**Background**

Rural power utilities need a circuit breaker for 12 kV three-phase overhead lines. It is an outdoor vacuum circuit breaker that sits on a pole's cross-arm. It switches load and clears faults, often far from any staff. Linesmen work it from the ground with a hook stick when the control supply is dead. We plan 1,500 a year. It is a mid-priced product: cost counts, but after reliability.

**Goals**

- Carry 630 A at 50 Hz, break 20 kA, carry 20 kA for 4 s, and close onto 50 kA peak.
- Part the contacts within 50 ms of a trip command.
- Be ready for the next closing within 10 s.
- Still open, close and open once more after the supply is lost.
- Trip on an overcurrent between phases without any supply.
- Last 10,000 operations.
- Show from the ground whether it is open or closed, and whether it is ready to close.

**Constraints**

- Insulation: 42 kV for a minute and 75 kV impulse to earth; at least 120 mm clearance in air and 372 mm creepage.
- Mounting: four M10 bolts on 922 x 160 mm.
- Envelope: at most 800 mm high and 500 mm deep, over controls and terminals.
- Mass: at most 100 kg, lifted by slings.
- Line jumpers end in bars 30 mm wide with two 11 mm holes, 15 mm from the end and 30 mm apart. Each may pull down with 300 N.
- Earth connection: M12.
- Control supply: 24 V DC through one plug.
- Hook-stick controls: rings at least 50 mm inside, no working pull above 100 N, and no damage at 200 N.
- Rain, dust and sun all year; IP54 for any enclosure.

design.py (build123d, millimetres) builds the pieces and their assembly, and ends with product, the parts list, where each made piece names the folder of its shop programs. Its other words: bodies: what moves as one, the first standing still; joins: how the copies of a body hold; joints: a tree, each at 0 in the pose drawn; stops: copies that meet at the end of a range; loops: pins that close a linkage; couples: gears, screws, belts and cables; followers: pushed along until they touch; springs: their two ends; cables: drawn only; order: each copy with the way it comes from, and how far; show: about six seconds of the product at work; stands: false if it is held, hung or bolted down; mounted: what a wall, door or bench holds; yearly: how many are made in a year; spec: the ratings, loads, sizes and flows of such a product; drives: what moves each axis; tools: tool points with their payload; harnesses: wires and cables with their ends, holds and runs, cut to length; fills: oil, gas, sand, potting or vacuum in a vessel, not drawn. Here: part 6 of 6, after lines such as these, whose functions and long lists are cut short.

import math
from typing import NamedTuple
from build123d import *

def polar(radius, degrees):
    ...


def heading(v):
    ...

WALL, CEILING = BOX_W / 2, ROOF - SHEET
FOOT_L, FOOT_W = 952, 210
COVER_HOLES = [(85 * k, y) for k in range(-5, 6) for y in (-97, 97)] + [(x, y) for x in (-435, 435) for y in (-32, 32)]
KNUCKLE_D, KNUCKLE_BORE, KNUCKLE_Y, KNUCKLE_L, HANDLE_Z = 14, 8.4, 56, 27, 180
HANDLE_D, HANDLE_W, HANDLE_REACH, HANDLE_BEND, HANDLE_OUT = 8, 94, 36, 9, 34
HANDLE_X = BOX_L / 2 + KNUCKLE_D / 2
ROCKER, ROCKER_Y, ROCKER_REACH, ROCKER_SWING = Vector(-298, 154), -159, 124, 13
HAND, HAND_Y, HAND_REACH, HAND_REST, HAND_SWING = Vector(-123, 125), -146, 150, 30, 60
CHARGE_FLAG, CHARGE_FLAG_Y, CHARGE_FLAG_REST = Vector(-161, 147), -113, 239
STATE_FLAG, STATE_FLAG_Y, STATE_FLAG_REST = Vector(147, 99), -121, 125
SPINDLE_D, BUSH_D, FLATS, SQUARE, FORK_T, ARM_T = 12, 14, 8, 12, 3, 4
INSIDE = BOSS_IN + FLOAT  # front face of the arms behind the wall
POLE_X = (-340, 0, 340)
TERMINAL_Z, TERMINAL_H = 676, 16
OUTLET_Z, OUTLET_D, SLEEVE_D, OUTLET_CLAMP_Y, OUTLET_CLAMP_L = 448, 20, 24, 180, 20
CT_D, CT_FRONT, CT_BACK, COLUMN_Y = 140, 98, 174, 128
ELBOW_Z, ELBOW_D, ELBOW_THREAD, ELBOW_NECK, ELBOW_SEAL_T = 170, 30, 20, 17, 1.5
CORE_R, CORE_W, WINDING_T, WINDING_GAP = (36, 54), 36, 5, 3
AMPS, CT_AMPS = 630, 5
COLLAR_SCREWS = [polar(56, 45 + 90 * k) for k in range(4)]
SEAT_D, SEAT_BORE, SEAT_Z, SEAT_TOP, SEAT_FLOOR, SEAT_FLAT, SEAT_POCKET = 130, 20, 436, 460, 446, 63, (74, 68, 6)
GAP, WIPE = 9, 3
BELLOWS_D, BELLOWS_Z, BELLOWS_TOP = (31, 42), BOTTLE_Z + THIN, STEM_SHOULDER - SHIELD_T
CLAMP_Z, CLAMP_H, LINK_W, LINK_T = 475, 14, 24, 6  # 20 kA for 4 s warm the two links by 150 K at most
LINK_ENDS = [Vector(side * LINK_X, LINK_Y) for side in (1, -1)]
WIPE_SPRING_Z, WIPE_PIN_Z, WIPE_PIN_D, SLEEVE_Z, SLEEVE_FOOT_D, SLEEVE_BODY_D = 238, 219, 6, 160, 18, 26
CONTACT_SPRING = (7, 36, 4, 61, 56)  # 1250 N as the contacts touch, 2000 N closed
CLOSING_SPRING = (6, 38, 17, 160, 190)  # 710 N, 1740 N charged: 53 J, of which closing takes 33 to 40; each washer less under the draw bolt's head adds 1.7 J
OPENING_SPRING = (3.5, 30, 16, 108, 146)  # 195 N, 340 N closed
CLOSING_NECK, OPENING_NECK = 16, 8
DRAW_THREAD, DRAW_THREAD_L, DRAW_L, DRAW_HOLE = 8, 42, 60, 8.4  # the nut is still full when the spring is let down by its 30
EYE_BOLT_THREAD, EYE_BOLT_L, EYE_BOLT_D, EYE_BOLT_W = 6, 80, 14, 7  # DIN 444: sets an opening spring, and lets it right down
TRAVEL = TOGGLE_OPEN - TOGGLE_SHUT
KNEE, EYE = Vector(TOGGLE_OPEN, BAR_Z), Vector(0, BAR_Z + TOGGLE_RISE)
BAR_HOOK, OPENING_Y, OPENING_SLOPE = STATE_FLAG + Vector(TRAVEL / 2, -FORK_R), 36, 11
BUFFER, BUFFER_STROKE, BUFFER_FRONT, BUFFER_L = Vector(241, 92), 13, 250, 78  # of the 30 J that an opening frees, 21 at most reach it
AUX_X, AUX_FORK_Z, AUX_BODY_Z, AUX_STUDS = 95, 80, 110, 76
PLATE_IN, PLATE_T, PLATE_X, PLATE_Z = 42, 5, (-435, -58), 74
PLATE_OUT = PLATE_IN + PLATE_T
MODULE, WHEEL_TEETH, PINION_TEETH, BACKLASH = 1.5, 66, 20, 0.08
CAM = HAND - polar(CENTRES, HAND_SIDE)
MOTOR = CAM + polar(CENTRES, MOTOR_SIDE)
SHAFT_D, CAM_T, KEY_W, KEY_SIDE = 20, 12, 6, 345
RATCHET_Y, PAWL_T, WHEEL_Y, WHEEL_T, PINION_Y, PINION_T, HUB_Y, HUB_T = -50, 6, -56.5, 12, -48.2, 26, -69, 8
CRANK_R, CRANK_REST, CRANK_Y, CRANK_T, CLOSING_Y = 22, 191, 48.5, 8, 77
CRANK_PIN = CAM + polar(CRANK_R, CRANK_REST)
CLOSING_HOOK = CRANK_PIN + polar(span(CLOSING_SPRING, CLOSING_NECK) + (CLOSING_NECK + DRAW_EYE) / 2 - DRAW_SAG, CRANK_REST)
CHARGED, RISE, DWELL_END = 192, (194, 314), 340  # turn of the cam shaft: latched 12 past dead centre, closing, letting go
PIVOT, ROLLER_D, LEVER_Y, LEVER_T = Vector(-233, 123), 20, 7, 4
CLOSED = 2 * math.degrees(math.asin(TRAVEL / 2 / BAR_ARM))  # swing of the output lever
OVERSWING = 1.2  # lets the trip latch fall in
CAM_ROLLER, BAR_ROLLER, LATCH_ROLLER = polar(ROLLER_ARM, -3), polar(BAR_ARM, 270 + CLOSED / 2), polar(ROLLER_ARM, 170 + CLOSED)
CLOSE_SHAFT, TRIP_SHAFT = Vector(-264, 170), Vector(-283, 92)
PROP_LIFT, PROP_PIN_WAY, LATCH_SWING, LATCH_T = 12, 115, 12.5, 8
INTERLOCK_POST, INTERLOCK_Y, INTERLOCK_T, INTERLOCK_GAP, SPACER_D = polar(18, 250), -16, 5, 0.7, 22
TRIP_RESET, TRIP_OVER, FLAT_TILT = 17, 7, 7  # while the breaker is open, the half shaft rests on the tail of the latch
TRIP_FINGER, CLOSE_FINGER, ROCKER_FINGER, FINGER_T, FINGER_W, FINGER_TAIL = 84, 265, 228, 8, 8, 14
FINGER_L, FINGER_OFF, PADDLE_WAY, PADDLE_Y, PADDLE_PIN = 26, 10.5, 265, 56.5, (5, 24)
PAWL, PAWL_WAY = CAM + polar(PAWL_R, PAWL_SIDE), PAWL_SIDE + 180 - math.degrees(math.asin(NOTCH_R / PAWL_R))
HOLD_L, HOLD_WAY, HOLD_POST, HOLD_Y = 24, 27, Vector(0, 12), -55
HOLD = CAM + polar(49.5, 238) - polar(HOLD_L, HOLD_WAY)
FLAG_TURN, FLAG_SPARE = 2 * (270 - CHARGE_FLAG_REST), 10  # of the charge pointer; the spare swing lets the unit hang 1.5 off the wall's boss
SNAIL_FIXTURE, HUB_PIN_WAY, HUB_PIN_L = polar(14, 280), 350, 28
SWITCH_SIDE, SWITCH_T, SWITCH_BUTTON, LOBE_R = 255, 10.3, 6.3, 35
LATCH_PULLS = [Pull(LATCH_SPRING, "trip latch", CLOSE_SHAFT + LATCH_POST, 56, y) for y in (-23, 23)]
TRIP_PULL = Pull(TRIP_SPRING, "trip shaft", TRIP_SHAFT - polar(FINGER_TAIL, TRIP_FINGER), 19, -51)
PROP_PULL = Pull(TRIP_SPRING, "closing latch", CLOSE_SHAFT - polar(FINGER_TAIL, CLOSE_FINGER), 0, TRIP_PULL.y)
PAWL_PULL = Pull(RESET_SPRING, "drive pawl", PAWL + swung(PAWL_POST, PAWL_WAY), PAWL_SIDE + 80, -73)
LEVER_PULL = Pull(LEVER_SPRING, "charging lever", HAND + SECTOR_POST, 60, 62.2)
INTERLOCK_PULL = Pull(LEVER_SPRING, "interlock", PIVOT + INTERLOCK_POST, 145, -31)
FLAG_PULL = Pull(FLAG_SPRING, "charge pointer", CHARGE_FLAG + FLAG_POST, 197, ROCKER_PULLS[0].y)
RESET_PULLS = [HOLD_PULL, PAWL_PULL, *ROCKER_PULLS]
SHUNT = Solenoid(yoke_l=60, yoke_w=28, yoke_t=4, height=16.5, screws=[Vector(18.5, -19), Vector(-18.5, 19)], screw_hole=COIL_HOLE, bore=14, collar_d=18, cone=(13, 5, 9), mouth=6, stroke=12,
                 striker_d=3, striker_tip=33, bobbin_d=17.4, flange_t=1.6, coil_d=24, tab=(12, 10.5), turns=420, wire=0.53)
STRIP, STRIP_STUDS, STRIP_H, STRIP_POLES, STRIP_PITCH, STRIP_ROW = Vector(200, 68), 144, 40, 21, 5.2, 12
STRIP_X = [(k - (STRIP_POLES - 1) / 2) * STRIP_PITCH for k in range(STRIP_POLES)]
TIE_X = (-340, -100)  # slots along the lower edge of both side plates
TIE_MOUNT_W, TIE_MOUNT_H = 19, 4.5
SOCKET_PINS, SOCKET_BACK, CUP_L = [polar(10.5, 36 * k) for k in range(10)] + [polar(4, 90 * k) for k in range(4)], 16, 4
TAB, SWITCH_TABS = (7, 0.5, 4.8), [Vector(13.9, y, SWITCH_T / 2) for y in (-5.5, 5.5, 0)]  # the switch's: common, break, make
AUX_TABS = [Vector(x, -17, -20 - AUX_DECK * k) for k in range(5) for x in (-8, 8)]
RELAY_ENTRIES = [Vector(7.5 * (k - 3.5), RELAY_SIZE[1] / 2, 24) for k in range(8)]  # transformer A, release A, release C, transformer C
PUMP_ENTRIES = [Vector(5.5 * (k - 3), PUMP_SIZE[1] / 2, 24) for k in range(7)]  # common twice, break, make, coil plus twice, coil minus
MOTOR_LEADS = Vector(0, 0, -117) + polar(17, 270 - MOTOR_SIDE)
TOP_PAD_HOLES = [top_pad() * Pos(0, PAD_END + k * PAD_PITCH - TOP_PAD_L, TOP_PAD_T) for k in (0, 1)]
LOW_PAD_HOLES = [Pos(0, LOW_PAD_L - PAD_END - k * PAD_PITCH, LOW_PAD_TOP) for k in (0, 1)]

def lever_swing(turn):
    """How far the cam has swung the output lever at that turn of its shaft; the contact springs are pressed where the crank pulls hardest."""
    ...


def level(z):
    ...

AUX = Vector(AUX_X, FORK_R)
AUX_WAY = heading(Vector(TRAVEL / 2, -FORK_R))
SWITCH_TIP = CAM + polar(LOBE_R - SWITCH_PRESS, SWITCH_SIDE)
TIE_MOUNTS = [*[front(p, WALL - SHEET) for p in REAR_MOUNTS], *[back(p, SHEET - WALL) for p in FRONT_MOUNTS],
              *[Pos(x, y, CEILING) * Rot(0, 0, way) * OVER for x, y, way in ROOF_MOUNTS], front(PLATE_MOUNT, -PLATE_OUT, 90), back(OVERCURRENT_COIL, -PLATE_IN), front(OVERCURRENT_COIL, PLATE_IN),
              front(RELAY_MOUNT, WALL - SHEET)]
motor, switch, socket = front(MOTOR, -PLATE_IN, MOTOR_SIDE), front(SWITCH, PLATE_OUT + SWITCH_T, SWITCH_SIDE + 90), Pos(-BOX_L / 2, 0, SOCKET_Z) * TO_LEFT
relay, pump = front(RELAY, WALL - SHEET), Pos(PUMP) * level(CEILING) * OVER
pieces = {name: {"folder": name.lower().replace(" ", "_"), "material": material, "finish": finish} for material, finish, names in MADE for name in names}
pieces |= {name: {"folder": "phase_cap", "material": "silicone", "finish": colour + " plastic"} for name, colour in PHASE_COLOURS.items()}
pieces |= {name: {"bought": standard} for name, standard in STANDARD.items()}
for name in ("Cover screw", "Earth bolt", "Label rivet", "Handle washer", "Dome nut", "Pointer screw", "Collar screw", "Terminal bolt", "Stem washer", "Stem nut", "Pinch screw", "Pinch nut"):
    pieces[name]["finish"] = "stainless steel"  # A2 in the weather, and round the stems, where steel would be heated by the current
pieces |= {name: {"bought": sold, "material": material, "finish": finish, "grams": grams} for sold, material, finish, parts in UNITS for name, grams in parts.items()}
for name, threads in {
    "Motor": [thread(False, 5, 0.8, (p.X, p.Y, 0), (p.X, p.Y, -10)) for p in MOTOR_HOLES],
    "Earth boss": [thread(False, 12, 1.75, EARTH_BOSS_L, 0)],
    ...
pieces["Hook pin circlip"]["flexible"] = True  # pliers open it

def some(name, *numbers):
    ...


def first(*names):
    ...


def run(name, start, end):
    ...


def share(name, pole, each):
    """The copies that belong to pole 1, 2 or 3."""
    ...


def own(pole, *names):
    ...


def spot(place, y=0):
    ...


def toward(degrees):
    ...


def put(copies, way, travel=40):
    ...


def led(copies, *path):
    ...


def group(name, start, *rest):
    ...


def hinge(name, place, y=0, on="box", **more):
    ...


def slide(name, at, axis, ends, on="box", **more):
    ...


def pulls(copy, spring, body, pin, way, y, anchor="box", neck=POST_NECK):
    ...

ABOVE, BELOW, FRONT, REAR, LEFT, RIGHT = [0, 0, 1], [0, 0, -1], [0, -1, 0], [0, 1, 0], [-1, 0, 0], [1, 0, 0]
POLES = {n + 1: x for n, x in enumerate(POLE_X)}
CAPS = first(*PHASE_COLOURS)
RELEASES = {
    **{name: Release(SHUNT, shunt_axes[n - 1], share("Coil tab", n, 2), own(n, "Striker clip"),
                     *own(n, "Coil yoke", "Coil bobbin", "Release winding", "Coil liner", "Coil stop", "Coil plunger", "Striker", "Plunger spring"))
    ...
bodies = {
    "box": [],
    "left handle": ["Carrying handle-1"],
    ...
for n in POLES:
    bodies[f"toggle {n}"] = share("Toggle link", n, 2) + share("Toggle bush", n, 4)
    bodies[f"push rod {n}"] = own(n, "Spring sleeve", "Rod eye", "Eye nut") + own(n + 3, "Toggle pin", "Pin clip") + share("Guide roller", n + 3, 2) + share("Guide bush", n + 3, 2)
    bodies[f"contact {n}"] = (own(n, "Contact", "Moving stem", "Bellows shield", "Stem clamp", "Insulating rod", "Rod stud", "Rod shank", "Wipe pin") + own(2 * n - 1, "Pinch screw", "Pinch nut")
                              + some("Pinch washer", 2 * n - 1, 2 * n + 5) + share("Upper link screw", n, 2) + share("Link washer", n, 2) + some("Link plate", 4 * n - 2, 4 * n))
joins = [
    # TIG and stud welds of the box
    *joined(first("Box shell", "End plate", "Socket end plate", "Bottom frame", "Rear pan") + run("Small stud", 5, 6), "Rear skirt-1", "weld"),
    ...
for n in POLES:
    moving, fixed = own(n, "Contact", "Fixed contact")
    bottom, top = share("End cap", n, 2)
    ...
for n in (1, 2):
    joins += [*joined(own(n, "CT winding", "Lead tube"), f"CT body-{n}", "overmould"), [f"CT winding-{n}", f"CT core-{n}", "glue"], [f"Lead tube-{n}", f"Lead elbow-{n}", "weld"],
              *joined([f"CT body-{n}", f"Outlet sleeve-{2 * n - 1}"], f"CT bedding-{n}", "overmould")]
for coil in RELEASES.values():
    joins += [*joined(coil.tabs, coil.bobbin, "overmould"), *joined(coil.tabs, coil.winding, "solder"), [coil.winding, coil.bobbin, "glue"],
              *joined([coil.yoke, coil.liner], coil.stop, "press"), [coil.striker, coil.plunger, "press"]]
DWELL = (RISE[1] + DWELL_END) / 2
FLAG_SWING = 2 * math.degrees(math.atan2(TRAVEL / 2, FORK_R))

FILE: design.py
joints = [
    hinge("charging wheel", CAM, WHEEL_Y - WHEEL_T / 2, after={"output lever": -CLOSED - OVERSWING}),  # it charges with the breaker open or closed; only a whole turn needs the lever out of the cam's way
    hinge("motor", MOTOR, -PLATE_IN),
    hinge("hand pinion", HAND, PINION_Y - PINION_T / 2),
    hinge("cam shaft", CAM, WHEEL_Y - WHEEL_T / 2, on="charging wheel", range=[0, CHARGED]),
    hinge("drive pawl", PAWL, RATCHET_Y - PAWL_T / 2, on="charging wheel", range=[-18, 0]),
    hinge("holding pawl", HOLD, HOLD_Y - PAWL_T / 2, range=[-10, 1]),
    hinge("output lever", PIVOT, range=[-CLOSED - OVERSWING, 0], holds_by=["Trip latch-1", "Lever roller-2"]),  # the cam closes it, and it settles by the overswing onto the latch
    slide("drive bar", spot(KNEE), LEFT, [0, TRAVEL + 1.3]),
    hinge("closing latch", CLOSE_SHAFT, range=[0, PROP_LIFT]),
    hinge("interlock", PIVOT, INTERLOCK_Y, range=[-CLOSED - OVERSWING, 0]),
    hinge("trip latch", CLOSE_SHAFT, range=[0, LATCH_SWING]),
    hinge("trip shaft", TRIP_SHAFT, range=[-TRIP_OVER, TRIP_RESET], after={"output lever": -CLOSED - OVERSWING}),  # it comes back all the way only behind the fallen latch
    hinge("rocker", ROCKER, -WALL, range=[-ROCKER_SWING, ROCKER_SWING]),
    hinge("charging lever", HAND, -WALL, range=[-HAND_SWING, 0]),
    hinge("charge pointer", CHARGE_FLAG, -WALL, range=[-FLAG_SPARE, FLAG_TURN]),
    hinge("position pointer", STATE_FLAG, -WALL, range=[-FLAG_SWING - 3, 0]),
    hinge("auxiliary switch", AUX, range=[-FLAG_SWING - 3, 0]) | {"at": [AUX.X, AUX.Y, AUX_BODY_Z], "axis": ABOVE},
    *[slide(name, list(coil.axis.position), list(Plane(coil.axis).z_dir), [0, coil.size.stroke]) for name, coil in RELEASES.items()],
    slide("motor switch", spot(SWITCH_TIP, PLATE_OUT + SWITCH_T / 2), toward(SWITCH_SIDE), [0, 2.2]),
    slide("buffer", spot(BUFFER), LEFT, [0, BUFFER_STROKE]),
    hinge("left handle", Vector(-HANDLE_X, HANDLE_Z), range=[HANDLE_OUT - 184, HANDLE_OUT + 4], holds_by="hand"),
    hinge("right handle", Vector(HANDLE_X, HANDLE_Z), range=[-HANDLE_OUT - 4, 184 - HANDLE_OUT], holds_by="hand"),
]
loops = [
    {"between": ["drive bar", "output lever"], "type": "slot", "at": spot(PIVOT + BAR_ROLLER), "axis": FRONT, "along": ABOVE},
    {"between": ["position pointer", "drive bar"], "type": "slot", "at": spot(BAR_HOOK, INSIDE + FORK_T / 2), "axis": FRONT, "along": toward(heading(BAR_HOOK - STATE_FLAG))},
    {"between": ["auxiliary switch", "drive bar"], "type": "slot", "at": [AUX_X + TRAVEL / 2, 0, AUX_FORK_Z + FORK_T / 2], "axis": ABOVE, "along": list(polar(1, AUX_WAY))},
]
followers = [
    {"joint": "output lever", "between": ["Lever roller-1", "Cam-1"], "pushed": True},
    {"joint": "charge pointer", "between": ["Follower pin-1", "Flag hub-1"], "toward": 1},
    {"joint": "drive pawl", "between": ["Drive pawl-1", "Ratchet-1", "Lifter pin-1"], "toward": 1},
    {"joint": "holding pawl", "between": ["Holding pawl-1", "Charging wheel-1"], "toward": 1},
    *[{"joint": "closing latch", "between": list(pair), "pushed": True} for pair in zip(run("Finger", 4, 5), first("Rocker arm", "Striker"))],
    *[{"joint": "trip shaft", "between": list(pair), "pushed": True} for pair in zip(run("Finger", 1, 3) + ["Paddle pin-1"], ["Rocker arm-1", "Striker-2"] + run("Overcurrent striker", 1, 2))],
    {"joint": "trip latch", "between": ["Trip latch-1", "Lever roller-2"], "toward": 1},
    {"joint": "interlock", "between": ["Interlock pawl-1", "Interlock pin-2", "Interlock pin-1"], "toward": -1},
    {"joint": "motor switch", "between": ["Motor switch plunger-1", "Crank-1"], "toward": -1},
    {"joint": "buffer", "between": ["Buffer rod-1", "Drive bar-1"], "toward": 1},
]
stops = [
    {"joint": "cam shaft", "at": CHARGED, "between": ["Stop roller-1", "Closing latch-1"]},
    {"joint": "closing latch", "at": 0, "between": ["Finger-5", "Rest pin-1"]},
    {"joint": "trip shaft", "at": TRIP_RESET, "between": ["Trip paddle-1", "Trip bumper-1"]},
    {"joint": "drive bar", "at": 0, "between": ["Guide roller-3", "Front cheek-2"]},
    *[{"joint": "rocker", "at": end, "between": ["Rocker arm-1", "Rocker stop-1"]} for end in (-ROCKER_SWING, ROCKER_SWING)],
    *[{"joint": "charge pointer", "at": end, "between": ["Flag arm-1", "Flag stop-1"]} for end in (-FLAG_SPARE, FLAG_TURN)],
    *[{"joint": "charging lever", "at": end, "between": ["Stop sector-1", "Sector stop-1"]} for end in (-HAND_SWING, 0)],
]
springs = [
    pulls("Closing spring-1", CLOSING_SPRING, "cam shaft", CRANK_PIN, CRANK_REST, CLOSING_Y, neck=CLOSING_NECK),
    *[pulls(f"Opening spring-{n}", OPENING_SPRING, "drive bar", BAR_HOOK, OPENING_SLOPE, y, neck=OPENING_NECK) for n, y in ((1, -OPENING_Y), (2, OPENING_Y))],
    *[pulls(f"Reset spring-{n}", *pull, "charging wheel" if pull is PAWL_PULL else "box") for n, pull in enumerate(RESET_PULLS, 1)],
    *[pulls(f"Latch spring-{n}", *pull) for n, pull in enumerate(LATCH_PULLS, 1)],
    pulls("Lever spring-1", *LEVER_PULL), pulls("Lever spring-2", *INTERLOCK_PULL), pulls("Trip spring-1", *TRIP_PULL), pulls("Trip spring-2", *PROP_PULL),
    pulls("Flag spring-1", *FLAG_PULL),
]
for n, x in POLES.items():
    joints += [
        hinge(f"toggle {n}", KNEE + Vector(x, 0), on="drive bar", range=[-32, 0]),
        slide(f"push rod {n}", [x, 0, EYE.Y], ABOVE, [0, GAP + WIPE + 0.2]),
        slide(f"contact {n}", [x, 0, WIPE_PIN_Z], ABOVE, [-WIPE - 1, 0], on=f"push rod {n}"),
    ]
    loops.append({"between": [f"toggle {n}", f"push rod {n}"], "at": [x, 0, EYE.Y], "axis": FRONT})
    followers.append({"joint": f"contact {n}", "between": own(n, "Contact", "Fixed contact"), "toward": 1})
    stops += [{"joint": f"contact {n}", "at": end, "between": own(n, "Wipe pin", "Spring sleeve")} for end in (-WIPE - 1, 0)]
    springs += [
        {"copy": f"Contact spring-{n}", "from": [f"push rod {n}", [x, 0, WIPE_SPRING_Z]], "to": [f"contact {n}", [x, 0, WIPE_SPRING_Z + CONTACT_SPRING[4]]]},
        {"copy": f"Bellows-{n}", "from": ["box", [x, 0, BELLOWS_Z]], "to": [f"contact {n}", [x, 0, BELLOWS_TOP]]},
        *[{"copy": link, "from": ["box", [x + end.X, end.Y, SEAT_FLOOR]], "to": [f"contact {n}", [x + end.X, end.Y, CLAMP_Z]]} for link, end in zip(share("Flexible link", n, 2), LINK_ENDS)],
    ]
for name, coil in RELEASES.items():
    seats = [list((coil.axis * level(z)).position) for z in (coil.size.plunger_tip, coil.size.inside)]
    stops += [{"joint": name, "at": end, "between": [copy, coil.stop]} for end, copy in ((0, coil.keepers[0]), (coil.size.stroke, coil.plunger))]
    springs.append({"copy": coil.spring, "from": [name, seats[0]], "to": ["box", seats[1]]})


def solenoid_steps(name):
    """The wound bobbin drops into the yoke, where liner and stop pin it."""
    coil = RELEASES[name]
    nose, tail, outward = [list(way) for way in (Plane(coil.axis).z_dir, -Plane(coil.axis).z_dir, Plane(coil.axis).y_dir)]
    return [
        group(f"bobbin of {name}", coil.bobbin, put(coil.tabs, tail), {"put": [coil.winding], "in_place": "wound"}),
        group(f"plunger of {name}", coil.plunger, put(coil.striker, nose), put(coil.spring, nose, 50)),
        group(name, coil.yoke, put(f"@bobbin of {name}", outward), put(coil.stop, nose), put(coil.liner, tail, 70), put(f"@plunger of {name}", tail, 90),
              *[put(keeper, outward if coil.size is SHUNT else nose) for keeper in coil.keepers]),
    ]


def shunt_fixing(name, n):
    return [put(copies, FRONT, 50) for copies in (f"@{name}", share("Coil washer", n, 2), share("Coil screw", n, 2))]


def overcurrent_fixing(n, inward):
    return [put(f"@overcurrent coil {n}", BELOW, 70), beside(share("Coil washer", n + 2, 2), 5 * inward), beside(share("Yoke bolt", n, 2), 12 * inward)]


def guide_rollers(*numbers):
    return [f"@guide roller {n}" for n in numbers]


def pinch_steps(n):
    """The tinned clamp goes on the tinned end of its stem with contact grease, and is drawn up to 7 N m."""
    return [put(f"Pinch washer-{n}", RIGHT), put(f"Pinch screw-{n}", RIGHT), put(f"Pinch washer-{n + 6}", LEFT), put(f"Pinch nut-{n}", LEFT)]


def pole_steps(n):
    """A pole is built aside, bolted on the roof with its two cheeks, and pinned to its toggle."""
    c = lambda name: f"{name}-{n}"
    (moving, fixed), (bottom, top) = own(n, "Contact", "Fixed contact"), share("End cap", n, 2)
    links, rollers = [f"@toggle link {k}" for k in (2 * n - 1, 2 * n)], guide_rollers(2 * n + 5, 2 * n + 6)
    return [
        group(f"shield {n}", f"End shield-{2 * n}", put(c("Getter"), BELOW)),
        group(f"fixed end {n}", top, put(f"@shield {n}", BELOW), put(c("Fixed stem"), BELOW, 80), put(fixed, BELOW)),
        group(f"interrupter {n}", c("Moving stem"), put(moving, ABOVE), put(c("Bellows shield"), BELOW, 100), put(c("Bellows"), BELOW, 100),
              put(f"End shield-{2 * n - 1}", BELOW, 70), put(bottom, BELOW, 60), put(c("Ceramic envelope"), ABOVE, 80), put(c("Vapour shield"), ABOVE, 100), put(f"@fixed end {n}", ABOVE, 60)),
        *[group(f"link {k}", f"Flexible link-{k}", put(share("Link plate", k, 2), FRONT)) for k in (2 * n - 1, 2 * n)],
        group(f"take-off {n}", c("Ring seat"), put(f"@link {2 * n - 1}", ABOVE), put(f"@link {2 * n}", ABOVE), put(share("Link washer", n + 3, 2), BELOW),
              put(share("Lower link screw", n, 2), BELOW), put(c("Stem clamp"), ABOVE), put(share("Link washer", n, 2), ABOVE), put(share("Upper link screw", n, 2), ABOVE)),
        group(f"rod {n}", c("Insulating rod"), put(c("Rod stud"), ABOVE), put(c("Rod shank"), BELOW), put(c("Contact spring"), BELOW, 100), put(c("Spring sleeve"), BELOW), put(c("Wipe pin"), RIGHT),
              put(c("Eye nut"), BELOW), put(c("Rod eye"), BELOW)),
        group(f"upper housing {n}", c("Upper housing"), put(share("Collar insert", n, 4), BELOW, 60), put(c("Crown bush"), BELOW, 250)),
        group(f"lower housing {n}", c("Lower housing"), put(share("Foot insert", n, 4), BELOW), put(share("Collar sleeve", n, 4), ABOVE), put(c("Collar seal"), ABOVE), put(c("Foot seal"), BELOW)),
        group(f"pole {n}", f"@interrupter {n}", put(share("Guide stud", n, 3), BELOW), put(c("Stem guide"), BELOW, 70), *[put(share(name, n, 3), BELOW) for name in ("Guide washer", "Guide lock washer", "Guide nut")],
              put(f"@take-off {n}", BELOW), *pinch_steps(2 * n - 1), put(f"@rod {n}", BELOW, 60),
              put(f"@upper housing {n}", ABOVE, 290), put(c("Stem seal"), ABOVE, 50), put(c("Stem washer"), ABOVE, 50), put(c("Stem nut"), ABOVE, 50),
              {"put": [c("Cushion")], "in_place": "poured"}, put(f"@lower housing {n}", BELOW, 340),
              *[led(copy, [0, 0, -50], list(p)) for name in ("Collar washer", "Collar screw") for copy, p in zip(share(name, n, 4), COLLAR_SCREWS)],
              put(c("Outlet rod"), REAR), put(c("Outlet sleeve"), REAR, 150),
              put(c("Upper terminal"), ABOVE), *pinch_steps(2 * n), put(CAPS[n - 1], ABOVE, 70)),
        put(f"@pole {n}", ABOVE, 110), put(own(n, "Front cheek", "Rear cheek") if n < 3 else "@buffer", BELOW, 200), put(share("Pole washer", n, 4), BELOW, 200), put(share("Pole bolt", n, 4), BELOW, 200),
        put(links, BELOW, 120), led(rollers[0], [0, -12, 0], [0, 0, -120]), led(rollers[1], [0, 12, 0], [0, 0, -120]),
        led(f"Toggle pin-{n + 3}", [0, 40, 0], [0, 0, -120]), put(f"Pin clip-{n + 3}", BELOW, 120),
    ]


def transformer_steps(n):
    core, winding, body, tube, elbow, nut = own(n, "CT core", "CT winding", "CT body", "Lead tube", "Lead elbow", "Elbow nut")
    return [
        group(f"lead {n}", elbow, put(tube, ABOVE)),
        group(f"transformer {n}", core, {"put": [winding], "in_place": "wound"}, {"put": [body], "in_place": "poured"}, put(f"@lead {n}", BELOW, 180), put(own(n, "Elbow seal ring", "Elbow seal lip"), FRONT)),
        put(f"@transformer {n}", REAR, 140), led(nut, [0, -16, 0], [0, 0, -170]), {"put": own(n, "CT bedding"), "in_place": "poured"},
    ]


def beside(copies, y, drop=180):
    """Up through the open bottom, then sideways into place."""
    return led(copies, [0, y, 0], [0, 0, -drop])


order = [
    # The box is welded first.
    {"put": ["Box shell-1"]}, put(run("Unit stud", 1, 4) + some("Small stud", 1, 2, 3, 4, 7, 8), BELOW, 180),
    group("stop plate", "Stop plate-1", put(["Rocker stop-1"] + run("Short post", 10, 11), REAR)), beside("@stop plate", 15),
    group("flag plate", "Flag plate-1", put(["Flag stop-1", "Short post-2"], REAR)), beside("@flag plate", 15),
    put(run("Wall boss", 1, 4) + first("Earth boss", "Position carrier", "Rating carrier", "Charge pad"), FRONT), put("Rear skirt-1", REAR), put(run("Small stud", 5, 6), FRONT),
    put("Rear pan-1", REAR), put(run("Lifting lug", 1, 4), ABOVE),
    put("Bottom frame-1", BELOW), put("End plate-1", RIGHT), put("Socket end plate-1", LEFT),
    *[step for n, way in ((1, LEFT), (2, RIGHT)) for step in (
        group(f"handle {n}", f"Carrying handle-{n}", put(f"Handle knuckle-{2 * n - 1}", FRONT), put(f"Handle knuckle-{2 * n}", REAR)), put(f"@handle {n}", way))],
    put(run("Wall bush", 1, 4), FRONT), put(run("Spindle seal", 1, 4), FRONT), put(first("Position plate", "Rating plate", "Charge plate"), FRONT), put(run("Drive pin", 1, 10), FRONT),
    put("Control socket-1", LEFT), led("Socket nut-1", [25, 0, 0], [0, 0, -100]), put("Socket cap-1", LEFT), put("Earth tag-1", FRONT), put("Earth bolt-1", FRONT),
    # Poles and transformers
    beside(run("Tie mount", 3, 7) + ["Tie mount-15"], -12), beside("Tie mount-9", 12), led(run("Tie mount", 10, 11), [0, -12, -2], [0, 0, -180]),
    *[group(f"toggle link {n}", f"Toggle link-{n}", put(share("Toggle bush", n, 2), FRONT)) for n in range(1, 7)],
    *[group(f"guide roller {n}", f"Guide roller-{n}", put(f"Guide bush-{n}", FRONT if n % 2 else REAR)) for n in range(1, 13)],
    group("buffer", "Buffer block-1", put(first("Buffer", "Buffer rod"), LEFT), put("Buffer nut-1", LEFT, 70), put("Front cheek-3", FRONT), put("Rear cheek-3", REAR),
          put("Anchor hook pin-1", FRONT, 60), put("Hook pin circlip-1", FRONT), put("Hook pin circlip-2", REAR), put("Block bolt-1", FRONT, 45), put("Block nut-1", REAR)),
    *[step for n in POLES for step in pole_steps(n)], *transformer_steps(1), *transformer_steps(2),
    put(run("Lower terminal", 1, 3), REAR), put(run("Terminal washer", 1, 3), LEFT), put(run("Terminal bolt", 1, 3), LEFT),
    # The spring unit is stacked on its rear plate.
    group("crank", "Cam shaft-1", put("Crank-1", REAR), put("Crank pin-1", REAR)),
    group("anchor", "Spring anchor-1", *[put(copy, toward(CRANK_REST + 180), DRAW_L) for copy in ("Draw washer-2", "Draw washer-1", "Draw bolt-1")],
          *[put(copy, toward(CRANK_REST), DRAW_L) for copy in ("Draw washer-3", "Draw nut-1", "Draw lock nut-1")]),
    group("hook roller", "Hook roller-1", put("Hook bush-1", REAR)),
    group("stop roller", "Stop roller-1", put("Stop needles-1", FRONT)),
    group("cam", "Cam-1", put("Stop roller pin-1", FRONT), put("@stop roller", FRONT)),
    *[group(f"roller {n}", f"Lever roller-{n}", put(f"Roller needles-{n}", FRONT)) for n in (1, 2, 3)],
    group("output lever", "Lever hub-1", put("Lever cheek-1", FRONT), put("Lever cheek-2", REAR), put("Lever bush-1", FRONT), put("@roller 1", BELOW, 80), put("@roller 2", BELOW, 80),
          put(run("Roller pin", 1, 2), FRONT), put(run("Pin clip", 7, 8), BELOW), put("Interlock pin-2", FRONT)),
    group("interlock", "Interlock hub-1", put("Interlock pawl-1", REAR), put("Interlock post-1", FRONT)),
    group("closing latch", "Closing shaft-1", put("Closing latch-1", FRONT, 90), put("Latch pin-1", toward(PROP_PIN_WAY)), put("Interlock pin-1", FRONT), put("Latch washer-1", REAR, 60)),
    group("trip latch", "Trip latch-1", put("Long post-1", REAR), put(["Long post-5", "Latch needles-1"], FRONT)),
    group("trip finger", "Finger-2", put("Finger post-1", REAR)),
    group("closing finger", "Finger-5", put("Finger post-2", REAR)),
    group("holding pawl", "Holding pawl-1", put("Short post-3", REAR)),
    group("wheel", "Charging wheel-1", put(["Wheel bush-1", "Short post-9"], FRONT), put("Drive pawl-1", REAR), put("Pawl pin-1", REAR), put("Long post-2", FRONT), put("Reset spring-2", FRONT)),
    *[group(f"pinion {n}", f"Pinion-{n}", put(f"Roller clutch-{n}", FRONT)) for n in (1, 2)],
    *[step for name in RELEASES for step in solenoid_steps(name)],

    group("front plate", "Front plate-1", put(["Bearing housing-1", "Long post-6", "Interlock post-2", "Plate bush-3"], REAR), put(run("Housing screw", 1, 4), REAR), put(first("Backstop outer ring", "Backstop inner ring"), REAR),
          put(first("Lifter pin", "Rest pin", "Plate bush") + run("Short post", 6, 8), FRONT), put(own(1, "Trip bearing outer ring", "Trip bearing inner ring"), FRONT),
          put(own(1, "Shaft bearing ring", "Shaft bearing needles"), FRONT)),
    group("spring unit", "Rear plate-1", put(["Floating housing-1", "Long post-3", "Plate bush-2"], FRONT), put(run("Housing screw", 5, 8), FRONT), put(first("Bearing outer ring", "Bearing inner ring"), FRONT),
          put(["Sector stop-1", "Trip stop-1", "Long post-4"], REAR), put("Trip bumper-1", REAR), put(own(2, "Trip bearing outer ring", "Trip bearing inner ring"), REAR),
          put(own(2, "Shaft bearing ring", "Shaft bearing needles"), REAR), put("Latch stop-1", FRONT), put("Latch bumper-1", FRONT, 60),
          put(run("Pillar", 1, 4), FRONT), put(run("Pillar washer", 1, 4), REAR), put(run("Pillar screw", 1, 4), REAR), put("Anchor bush-1", REAR), put("@anchor", REAR, 110),
          put("@crank", REAR, 130), put("Cam key-1", toward(KEY_SIDE), 15), put("Flywheel-2", FRONT, 120), put("@cam", FRONT, 90),
          put("Lever spacer-1", FRONT, 100), led("@output lever", [0, -100, 0]), put("@interlock", FRONT), put("Trip shaft-1", FRONT, 120),
          led("@trip latch", [-20, 0, 20], [0, 0, 100]), put("Latch spacer-1", ABOVE), put("@closing latch", FRONT, 110), put("Flywheel-1", FRONT, 80),
          put("Backstop key-1", toward(KEY_SIDE), 15), put("@front plate", FRONT, 70),
          put(run("Pillar washer", 5, 8), FRONT), put(run("Pillar screw", 5, 8), FRONT),
          put("Lever spring-2", BELOW, 95), put(some("Shaft clip", 1, 2, 3, 4, 6), BELOW), put(run("Latch spring", 1, 2), ABOVE, 60),
          put("@trip finger", FRONT), put("@closing finger", FRONT), put("Finger pin-2", toward(TRIP_FINGER + 90), 22),
          put("Finger pin-5", toward(CLOSE_FINGER - 90), 22), put("Trip spring-1", BELOW), put("Trip spring-2", ABOVE),
          put("Finger-3", FRONT), put("Finger pin-3", toward(PADDLE_WAY - 90), 22), *shunt_fixing("trip coil", 2), *shunt_fixing("closing coil", 1),
          put(some("Finger", 1, 4), FRONT), put("Finger pin-1", toward(TRIP_FINGER + 90), 22), put("Finger pin-4", toward(ROCKER_FINGER - 90), 22),
          put(first("Motor", "Motor shaft"), REAR, 130), put(run("Motor screw", 1, 4), FRONT),
          put("Ratchet key-1", toward(KEY_SIDE), 4), put("Ratchet-1", FRONT), put("@wheel", FRONT), put("Flag hub-1", FRONT), put("Hub pin-1", toward(HUB_PIN_WAY)),
          put("Pawl spacer-1", FRONT), put("@holding pawl", FRONT), put("Pawl pin-2", FRONT), put("Reset spring-1", ABOVE, 12),
          put("@pinion 1", FRONT), put("Shaft clip-5", ABOVE), put("@pinion 2", FRONT), put("Hand shaft-1", FRONT, 140), put("Coupling disc-1", FRONT),
          put("@hook roller", REAR), put("Pin clip-10", BELOW),
          put("Stop sector-1", REAR), put("Arm clip-4", RIGHT), put("Sector post-1", REAR), put("Lever spring-1", REAR),
          put(first("Motor switch", "Motor switch plunger"), REAR), put("Switch plate-1", BELOW, 70), put(run("Switch washer", 1, 2), REAR), put(run("Switch screw", 1, 2), REAR)),
    led("@spring unit", [0, 0, -17], [15, 0, -8], [0, 0, -170]), put(some("Unit nut", 1, 2, 4), BELOW, 170), led("Unit nut-3", [0, 0, -30], [0, -15, 0], [0, 0, -140]),
    led("Closing spring-1", [0, 0, -38], [0, -9, -10], [0, 0, -90]) | {"turn": {"at": spot(CLOSING_HOOK, CLOSING_Y), "axis": FRONT, "angle": 180 - CRANK_REST}},
    # Switch, relays, drive bar and opening springs
    put(first("Auxiliary switch", "Auxiliary shaft"), BELOW, 180), led("Terminal strip-1", [0, 0, -20], [0, -6, 0], [0, 0, -160]), put("Anti pumping relay-1", BELOW, 180),
    put(run("Rail washer", 1, 2), BELOW, 180), put(some("Small stud nut", 1, 2, 3, 4, 7, 8), BELOW, 180),
    beside("Overcurrent relay-1", -14), beside(run("Small stud nut", 5, 6), -14),
    put("Fork-2", BELOW, 60), beside("Arm clip-5", 15),
    group("drive bar", "Drive bar-1", put("Bar hook pin-1", FRONT, 50), put("Fork pin-1", ABOVE), put("@roller 3", FRONT)),
    put("@drive bar", BELOW, 80), beside("Roller pin-3", -28), put("Pin clip-9", BELOW, 50),
    beside(guide_rollers(1, 3, 5), -12), beside(guide_rollers(2, 4, 6), 12), beside(run("Toggle pin", 1, 3), -40), put(run("Pin clip", 1, 3), BELOW, 50),
    *[group(f"eye bolt {n}", f"Eye bolt-{n}", put(f"Tension lock nut-{n}", toward(OPENING_SLOPE), EYE_BOLT_L)) for n in (1, 2)],
    led(["@eye bolt 1", "@eye bolt 2"], spot(polar(-EYE_BOLT_L, OPENING_SLOPE)), [0, 0, -100]), led(run("Tension nut", 1, 2), spot(polar(60, OPENING_SLOPE)), [0, 0, -130]),
    put(run("Opening spring", 1, 2), BELOW, 110),
    # Front controls
    group("rocker arm", "Rocker arm-1", put(run("Short post", 4, 5), FRONT)),
    led("@rocker arm", [0, 6.5, 0], [-45, 0, 0], [0, 0, -170]),
    group("flag arm", "Flag arm-1", put("Follower pin-1", REAR), put("Short post-1", FRONT)), led("@flag arm", [0, 4, 0], [10, 0, 0], [0, 0, -170]),
    led("Fork-1", spot(polar(24, heading(STATE_FLAG - BAR_HOOK))), [-30, 0, 0], [0, 0, -120]),
    put(first("Rocker spindle", "Lever spindle", "Charge spindle", "Position spindle"), FRONT), put(some("Arm clip", 1, 2, 3, 6), BELOW, 15),
    led(run("Reset spring", 3, 4), [-30, 0, 0], [0, 8, 0], [0, 0, -170]), led("Flag spring-1", [-30, -0.5, 0], [0, 0, -75], [0, 8.5, 0], [0, 0, -95]),
    group("rocker", "Rocker-1", put("Pull ring-1", LEFT), put("Pull ring-2", RIGHT), put(run("Handle label", 1, 2), FRONT), put(run("Label rivet", 1, 4), FRONT)),
    group("charging lever", "Charging lever-1", put("Pull ring-3", toward(HAND_REST)), put("Handle label-3", FRONT), put(run("Label rivet", 5, 6), FRONT)),
    put(run("Pointer", 1, 2), FRONT), put(run("Pointer washer", 1, 2), FRONT), put(run("Pointer screw", 1, 2), FRONT),
    put("@charging lever", FRONT), put("@rocker", FRONT), put(first("Rocker washer", "Handle washer"), FRONT), put(run("Dome nut", 1, 2), FRONT),
    # The overcurrent releases are set on the bench, and hang under the side plates.
    group("paddle", "Trip paddle-1", put("Paddle pin-1", REAR)), beside("@paddle", 9), led("Finger pin-6", spot(polar(22, PADDLE_WAY - 90)), [0, 0, -100]),
    *overcurrent_fixing(1, 1), *overcurrent_fixing(2, -1),
    # The harnesses are tied in before the cover goes on.
    beside(some("Tie mount", 1, 2, 12, 14), -12), beside(some("Tie mount", 8, 13), 12),
    group("cover", "Bottom cover-1", put("Vent-1", BELOW), put("Vent nut-1", ABOVE), put("Cover gasket-1", ABOVE), put(run("Cover spacer", 1, len(COVER_HOLES)), ABOVE)),
    put("@cover", BELOW), put(run("Cover screw", 1, len(COVER_HOLES)), BELOW),
]


def closing(control, stroke):
    """The control frees the cam, which swings the output lever until the half shaft falls in behind the trip latch; as the control is let go, the interlock falls in."""
    poses = [{"cam shaft": turn - CHARGED, "output lever": -lever_swing(turn + 3)} for turn in range(RISE[0], RISE[1] + 1, 10)]
    return [
        {"move": {control: stroke, "closing latch": PROP_LIFT}, "seconds": 0.3},
        *[{"move": pose, "seconds": 0.05, "steady": True} for pose in poses],
        {"move": {"cam shaft": DWELL - CHARGED, "trip shaft": TRIP_RESET}, "seconds": 0.1, "steady": True},
        {"move": {"cam shaft": 360 - CHARGED}, "seconds": 0.1},  # its momentum carries it some 60 degrees on, where the backstop holds it
        {"move": {control: 0, "closing latch": 0}, "seconds": 0.2},
    ]


def opening(strokes):
    """These controls turn the half shaft, and the springs open the contacts."""
    return [
        {"move": strokes | {"trip shaft": -TRIP_OVER}, "seconds": 0.4},
        {"move": {"output lever": 0}, "seconds": 0.3},
        {"move": dict.fromkeys([*strokes, "trip shaft"], 0), "seconds": 0.2},
    ]


RATIO, CHARGING_TORQUE = WHEEL_TEETH / PINION_TEETH, 31  # N m at the wheel; the closing spring asks 29
show = [
    # One stroke of the lever, then the motor, charges the spring; the right ring closes.
    {"move": {"charging lever": -HAND_SWING, "charging wheel": HAND_SWING / RATIO}, "seconds": 0.5},
    {"move": {"charging lever": 0}, "seconds": 0.3},
    {"move": {"charging wheel": CHARGED}, "seconds": 0.8, "steady": True},
    *closing("rocker", -ROCKER_SWING),
    # The pawl catches up with the ratchet and charges the spring again. A fault fires the releases, the closing coil recloses, and the left ring opens.
    {"move": {"charging wheel": 360, "cam shaft": 0}, "seconds": 0.7, "steady": True},
    {"move": {"charging wheel": 360 + CHARGED}, "seconds": 0.8, "steady": True},
    *opening({name: coil.size.stroke for name, coil in RELEASES.items() if name != "closing coil"}), *closing("closing coil", SHUNT.stroke), *opening({"rocker": ROCKER_SWING}),
    {"move": {"left handle": HANDLE_OUT - 90, "right handle": 90 - HANDLE_OUT}, "seconds": 0.4},
    {"move": {"left handle": 0, "right handle": 0}, "seconds": 0.4},
]
upper_pad, lower_pad = level(TERMINAL_Z) * TOP_PAD_HOLES[0], Pos(0, OUTLET_CLAMP_Y, OUTLET_Z) * LOW_PAD_HOLES[0]
pads = {f"{name}-{n}": Plane(Pos(x, 0, 0) * pad) for name, pad in (("Upper terminal", upper_pad), ("Lower terminal", lower_pad)) for n, x in POLES.items()}


def wire_end(on, by, place, points, out, pins=None):
    """Single wires that leave those points of a piece along out; its pins count from 1 unless named."""
    spots, way = [(place * Pos(p)).position for p in points], (place * Pos(out)).position - place.position
    return {"on": on, "by": by, "at": list(sum(spots, Vector()) / len(spots)), "out": list(way), "pins": {str(pin): list(p) for pin, p in zip(pins or range(1, len(spots) + 1), spots)}}


def tabs(on, place, roots, out):
    return wire_end(on, "spade 4.8", place, [root + Vector(out) * TAB[0] for root in roots], out)


def coil_tabs(end, name):
    coil = RELEASES[name]
    return {f"{end} {side}": tabs(tab, coil.axis, [root], (0, 0, -1)) for side, tab, root in zip("ab", coil.tabs, coil.size.tab_roots)}


def blocks(row, *poles):
    """The strip's rear row (1) takes what comes from outside, its front row (-1) what goes to the devices."""
    entries = [(STRIP_X[pole - 1], row * STRIP_ROW, -STRIP_H) for pole in poles]
    return wire_end("Terminal strip-1", "ferrule", Pos(STRIP.X, STRIP.Y, CEILING), entries, (0, 0, -1), poles)


def relay_entries(*pins):
    return wire_end("Overcurrent relay-1", "ferrule", relay, [RELAY_ENTRIES[pin - 1] for pin in pins], (0, 1, 0), pins)


def pump_entries(*pins):
    return wire_end("Anti pumping relay-1", "ferrule", pump, [PUMP_ENTRIES[pin - 1] for pin in pins], (0, 1, 0), pins)


def on_mounts(bundle, *numbers):
    return {f"m{n}": {"tie": f"Tie mount-{n}", "at": list((TIE_MOUNTS[n - 1] * level(TIE_MOUNT_H + bundle / 2)).position), "along": list(Plane(TIE_MOUNTS[n - 1]).x_dir)} for n in numbers}


def under_plate(plate, side, *bundles):
    return {f"t{n}": {"tie": plate, "at": [x, side * (PLATE_IN + PLATE_T / 2), PLATE_Z - bundle / 2], "along": RIGHT} for n, (x, bundle) in enumerate(zip(TIE_X, bundles), 1)}


def secondary(n, phase, poles, holds, length, *way):
    """A transformer's two leads run down its tube and through the elbow to the strip: S1 to a shorting block, S2 to the earth block beside it."""
    x = POLE_X[2 * n - 2]
    return {"name": f"Transformer {phase}", "after": "Small stud nut-6", "holds": holds,
            "ends": {"ct": {"on": f"CT winding-{n}", "by": "lead", "at": [x, COLUMN_Y, OUTLET_Z - CORE_R[1] - WINDING_T], "out": BELOW}, "strip": blocks(1, *poles)},
            "runs": [{"via": ["ct", length, [x, COLUMN_Y, ELBOW_Z], [x, 80, ELBOW_Z], *way, "strip"], "dressed": True}],
            "wires": [[f"CT {phase} S{k}", f"ct.{k}", f"strip.{pole}", f"2.5 mm2 PTFE {colour}", CT_AMPS] for k, pole, colour in zip((1, 2), poles, ("brown", "black"))]}


PLUS, MINUS, SIGNAL, MOTOR_AMPS, COIL_AMPS, SIGNAL_AMPS = "1.5 mm2 red", "1.5 mm2 blue", "1 mm2 white", 2.5, 0.5, 0.1
POSITION_NETS = ("Closed feed", "Closed", "Open feed", "Open")
# The strip's poles 1, 17 and 21 are earth blocks; slides short 2 to 1 and 20 to 21; 7 and 8 are bridged.
CONTROL = [("Motor +", 5, PLUS, MOTOR_AMPS), ("Motor -", 6, MINUS, MOTOR_AMPS), ("Charged", 7, SIGNAL, SIGNAL_AMPS), ("Close +", 9, PLUS, COIL_AMPS), ("Close -", 10, MINUS, SIGNAL_AMPS),
           ("Trip +", 11, PLUS, COIL_AMPS), ("Trip -", 12, MINUS, COIL_AMPS), *[(net, pole, SIGNAL, SIGNAL_AMPS) for pole, net in enumerate(POSITION_NETS, 13)],
           ("PE", 17, "1.5 mm2 green-yellow", 0)]  # socket pins 1 to 12, each with its pole
harnesses = [
    secondary(1, "A", (2, 1), on_mounts(5, 3, 4, 5, 6, 10), 328, [-315, 72, 178], "m3", 96, "m10", 114, "m4", 97, "m5", 100, "m6", 52),
    secondary(2, "C", (20, 21), on_mounts(5, 7), 321, [322, 74, 160], "m7", 49),
    {"name": "Relay", "after": "Small stud nut-6", "ends": {"relay": relay_entries(*range(1, 9)), "field": blocks(1, 3, 4, 18, 19), "strip": blocks(-1, 1, 2, 20, 21)},
     "holds": on_mounts(14, 15), "runs": [["relay", 80, "m15"], ["m15", 62, "field"], ["m15", 75, "strip"]],
     "wires": [[net, f"relay.{pin}", pole, f"2.5 mm2 {colour}", CT_AMPS] for pin, (net, pole, colour) in enumerate(
         [("CT A S1", "strip.2", "brown"), ("CT A S2", "strip.1", "black"), ("Release A -", "field.3", "black"), ("Release A +", "field.4", "brown"),
          ("Release C +", "field.18", "brown"), ("Release C -", "field.19", "black"), ("CT C S1", "strip.20", "brown"), ("CT C S2", "strip.21", "black")], 1)]},
    {"name": "Control and motor", "after": "Tie mount-8",
     "ends": {"socket": wire_end("Control socket-1", "solder", socket * level(-SOCKET_BACK - CUP_L), SOCKET_PINS[:len(CONTROL)], (0, 0, -1)),
              "field": blocks(1, *[pole for _, pole, *_ in CONTROL]), "strip": blocks(-1, *range(3, 8)),
              "motor": {"on": "Motor-1", "by": "lead", "at": list((motor * Pos(MOTOR_LEADS)).position), "out": REAR},
              "switch": tabs("Motor switch-1", switch, SWITCH_TABS, (1, 0, 0)), **coil_tabs("coil", "overcurrent coil 2")},
     "holds": under_plate("Rear plate-1", 1, 15, 20) | on_mounts(18, 1, 2) | on_mounts(15, 14),
     "runs": [{"via": ["socket", 105, "t1", 132, "m14", 123, "t2", 120, "m1", 122, "m2"], "cover": "spiral"}, ["m2", 125, "field"], ["m2", 105, "strip"],
              ["t2", 135, [-130, 70, 80], [-124, 88, 130], "motor"], ["t2", 80, "switch"], ["t2", 75, "coil a"], ["t2", 75, "coil b"]],
     "wires": [*[[net, f"socket.{pin}", f"field.{pole}", wire, amps] for pin, (net, pole, wire, amps) in enumerate(CONTROL, 1)],
               ["Release A -", "strip.3", "coil a.1", "2.5 mm2 black", CT_AMPS], ["Release A +", "strip.4", "coil b.1", "2.5 mm2 brown", CT_AMPS],
               ["Motor +", "strip.5", "motor.1", PLUS, MOTOR_AMPS], ["Motor on", "switch.2", "motor.2", MINUS, MOTOR_AMPS], ["Motor -", "strip.6", "switch.1", MINUS, MOTOR_AMPS],
               ["Charged", "strip.7", "switch.3", MINUS, COIL_AMPS]]},
    {"name": "Releases and signals", "after": "Tie mount-8",
     "ends": {"strip": blocks(-1, *range(8, 17), 18, 19), "aux": tabs("Auxiliary switch-1", Pos(AUX.X, AUX.Y, CEILING), AUX_TABS, (0, -1, 0)),  # make, break, make, make, break
              "contact": pump_entries(1, 2, 3, 4), "hold": pump_entries(5, 6, 7),
              **coil_tabs("close", "closing coil"), **coil_tabs("trip", "trip coil"), **coil_tabs("coil", "overcurrent coil 1")},
     "holds": under_plate("Front plate-1", -1, 10, 14) | on_mounts(14, 8, 9, 11) | on_mounts(6, 12) | on_mounts(10, 13) | {"fork": {"at": [AUX_X, -80, 135], "along": RIGHT}},
     "runs": [{"via": ["t1", 132, "m13", 123, "t2", 120, "m8", 115, "fork", 59, "m9", 122, "m11", 143, [218, 30, 125], "strip"], "cover": "spiral"}, ["fork", 70, "aux"],
              ["fork", 95, "contact"], ["fork", 115, "hold"], ["t2", 75, "coil a"], ["t2", 80, "coil b"],
              ["t1", 95, [-392, -64, 86], "trip a"], ["t1", 120, [-399, -68, 100], "trip b"], ["t1", 115, [-398, -58, 82], "m12"], ["m12", 65, [-392, -62, 146], "close a"], ["m12", 65, "close b"]],
     "wires": [["Close +", "strip.9", "contact.1", PLUS, COIL_AMPS], ["Close once", "contact.3", "aux.3", PLUS, COIL_AMPS], ["Close coil", "aux.4", "close a.1", PLUS, COIL_AMPS],
               ["Charged", "strip.8", "close b.1", MINUS, COIL_AMPS],
               ["Close +", "contact.2", "aux.1", PLUS, SIGNAL_AMPS], ["Anti-pump", "aux.2", "hold.6", PLUS, SIGNAL_AMPS], ["Anti-pump", "contact.4", "hold.5", PLUS, SIGNAL_AMPS],
               ["Close -", "strip.10", "hold.7", MINUS, SIGNAL_AMPS],
               ["Trip +", "strip.11", "aux.5", PLUS, COIL_AMPS], ["Trip coil", "aux.6", "trip a.1", PLUS, COIL_AMPS], ["Trip -", "strip.12", "trip b.1", MINUS, COIL_AMPS],
               *[[net, f"strip.{13 + k}", f"aux.{7 + k}", SIGNAL, SIGNAL_AMPS] for k, net in enumerate(POSITION_NETS)],
               ["Release C +", "strip.18", "coil a.1", "2.5 mm2 brown", CT_AMPS], ["Release C -", "strip.19", "coil b.1", "2.5 mm2 black", CT_AMPS]]},
]

product = {
    "name": "Outdoor pole-mounted vacuum circuit breaker, 12 kV 630 A",
    "yearly": 1500,
    "pieces": pieces,
    "bodies": bodies,
    "joins": joins,
    "joints": joints,
    "stops": stops,
    "loops": loops,
    "couples": [{"follows": "motor", "drive": "charging wheel", "ratio": -RATIO, "between": ["Pinion-1", "Charging wheel-1"]},
                {"follows": "hand pinion", "drive": "charging wheel", "ratio": -RATIO, "between": ["Pinion-2", "Charging wheel-1"]}],
    "followers": followers,
    "springs": springs,
    "drives": [
        {"joint": "charging wheel", "by": first("Motor", "Motor shaft"), "rated": CHARGING_TORQUE, "peak": 38, "speed": 47, "brake": False},
        *[{"joint": name, "by": [coil.winding, coil.plunger], "speed": 700, "brake": False} | ({"rated": 38, "peak": 57} if coil.size is SHUNT else {"rated": 10, "peak": 35})
          for name, coil in RELEASES.items()],  # rated: the pull at the start of the stroke
    ],
    "tools": [{"on": copy, "at": list(pad.origin), "payload_kg": 30} for copy, pad in pads.items()],
    "fills": [{"in": f"Ceramic envelope-{n}", "of": "vacuum", "litres": 0.4} for n in POLES],
    # Main circuit, 12 kV 630 A from the line: upper terminal, fixed stem, contacts, moving stem, clamp, two links, ring seat, outlet rod, lower terminal.
    # Control supply, 24 V DC 14 A at its peak with one common minus, from the pole's controller, which holds its fuses,
    #   through 12 pins of the socket to the terminal strip, whose earth blocks bond it to the box; 1.5 mm2, signals 1 mm2:
    #   motor, 2.5 A, back through the break contact of the motor switch, whose make contact signals "charged";
    #   closing coil, 11 A, through break contacts of the anti-pumping relay and the auxiliary switch, and back through "charged";
    #   as the breaker closes, a make contact puts the anti-pumping relay on "close", where it holds itself until that command ends: one command, one closing;
    #   trip coil, 11 A, through a make contact; two more contacts signal the position.
    # Each current transformer, 5 A, comes to a shorting block and an earth block, which earths S2. From there it feeds the overcurrent relay,
    #   which rides through inrush and then passes the current to its release; 2.5 mm2.
    "cables": [],
    "harnesses": harnesses,
    "order": order,
    "show": show,
    "stands": False,
    "mounted": ["End plate-1", "Socket end plate-1"],
    "spec": {
        "grams": 90000,
        "size": [FOOT_L, None, 720],
        "volts": 12000, "amps": AMPS, "hz": 50, "ka": 20, "bil_kv": 75, "watts_lost": 70, "cooling": "AN", "ip": "IP54",
        "mates": [*[[copy, "bar end 30", list(pad.origin), list(pad.z_dir)] for copy, pad in pads.items()], ["Earth boss-1", "M12"],  # the pads have that bar's holes, but are 35 and 40 wide
                  ["Box shell-1", "gland hole M20", [POLE_X[0], WALL, ELBOW_Z], REAR]],
        "swap": {"pull": ABOVE, "grip": "Lifting lug-1", "live": False, "tools": True},
        "work": [{"drive": "output lever", "by": "spring", "out": "push rod 2", "travel": GAP + WIPE},
                 {"drive": "cam shaft", "by": "motor", "out": "charge pointer", "travel": 62, "rated": 1000 * CHARGING_TORQUE}],
        "loads": [{"joint": "charging lever", "newtons": 200}, {"joint": "rocker", "newtons": 200},
                  *[{"on": copy, "newtons": 300, "way": BELOW, "at": list(pads[copy].origin)} for copy in ("Upper terminal-2", "Lower terminal-2")]],
    },
}
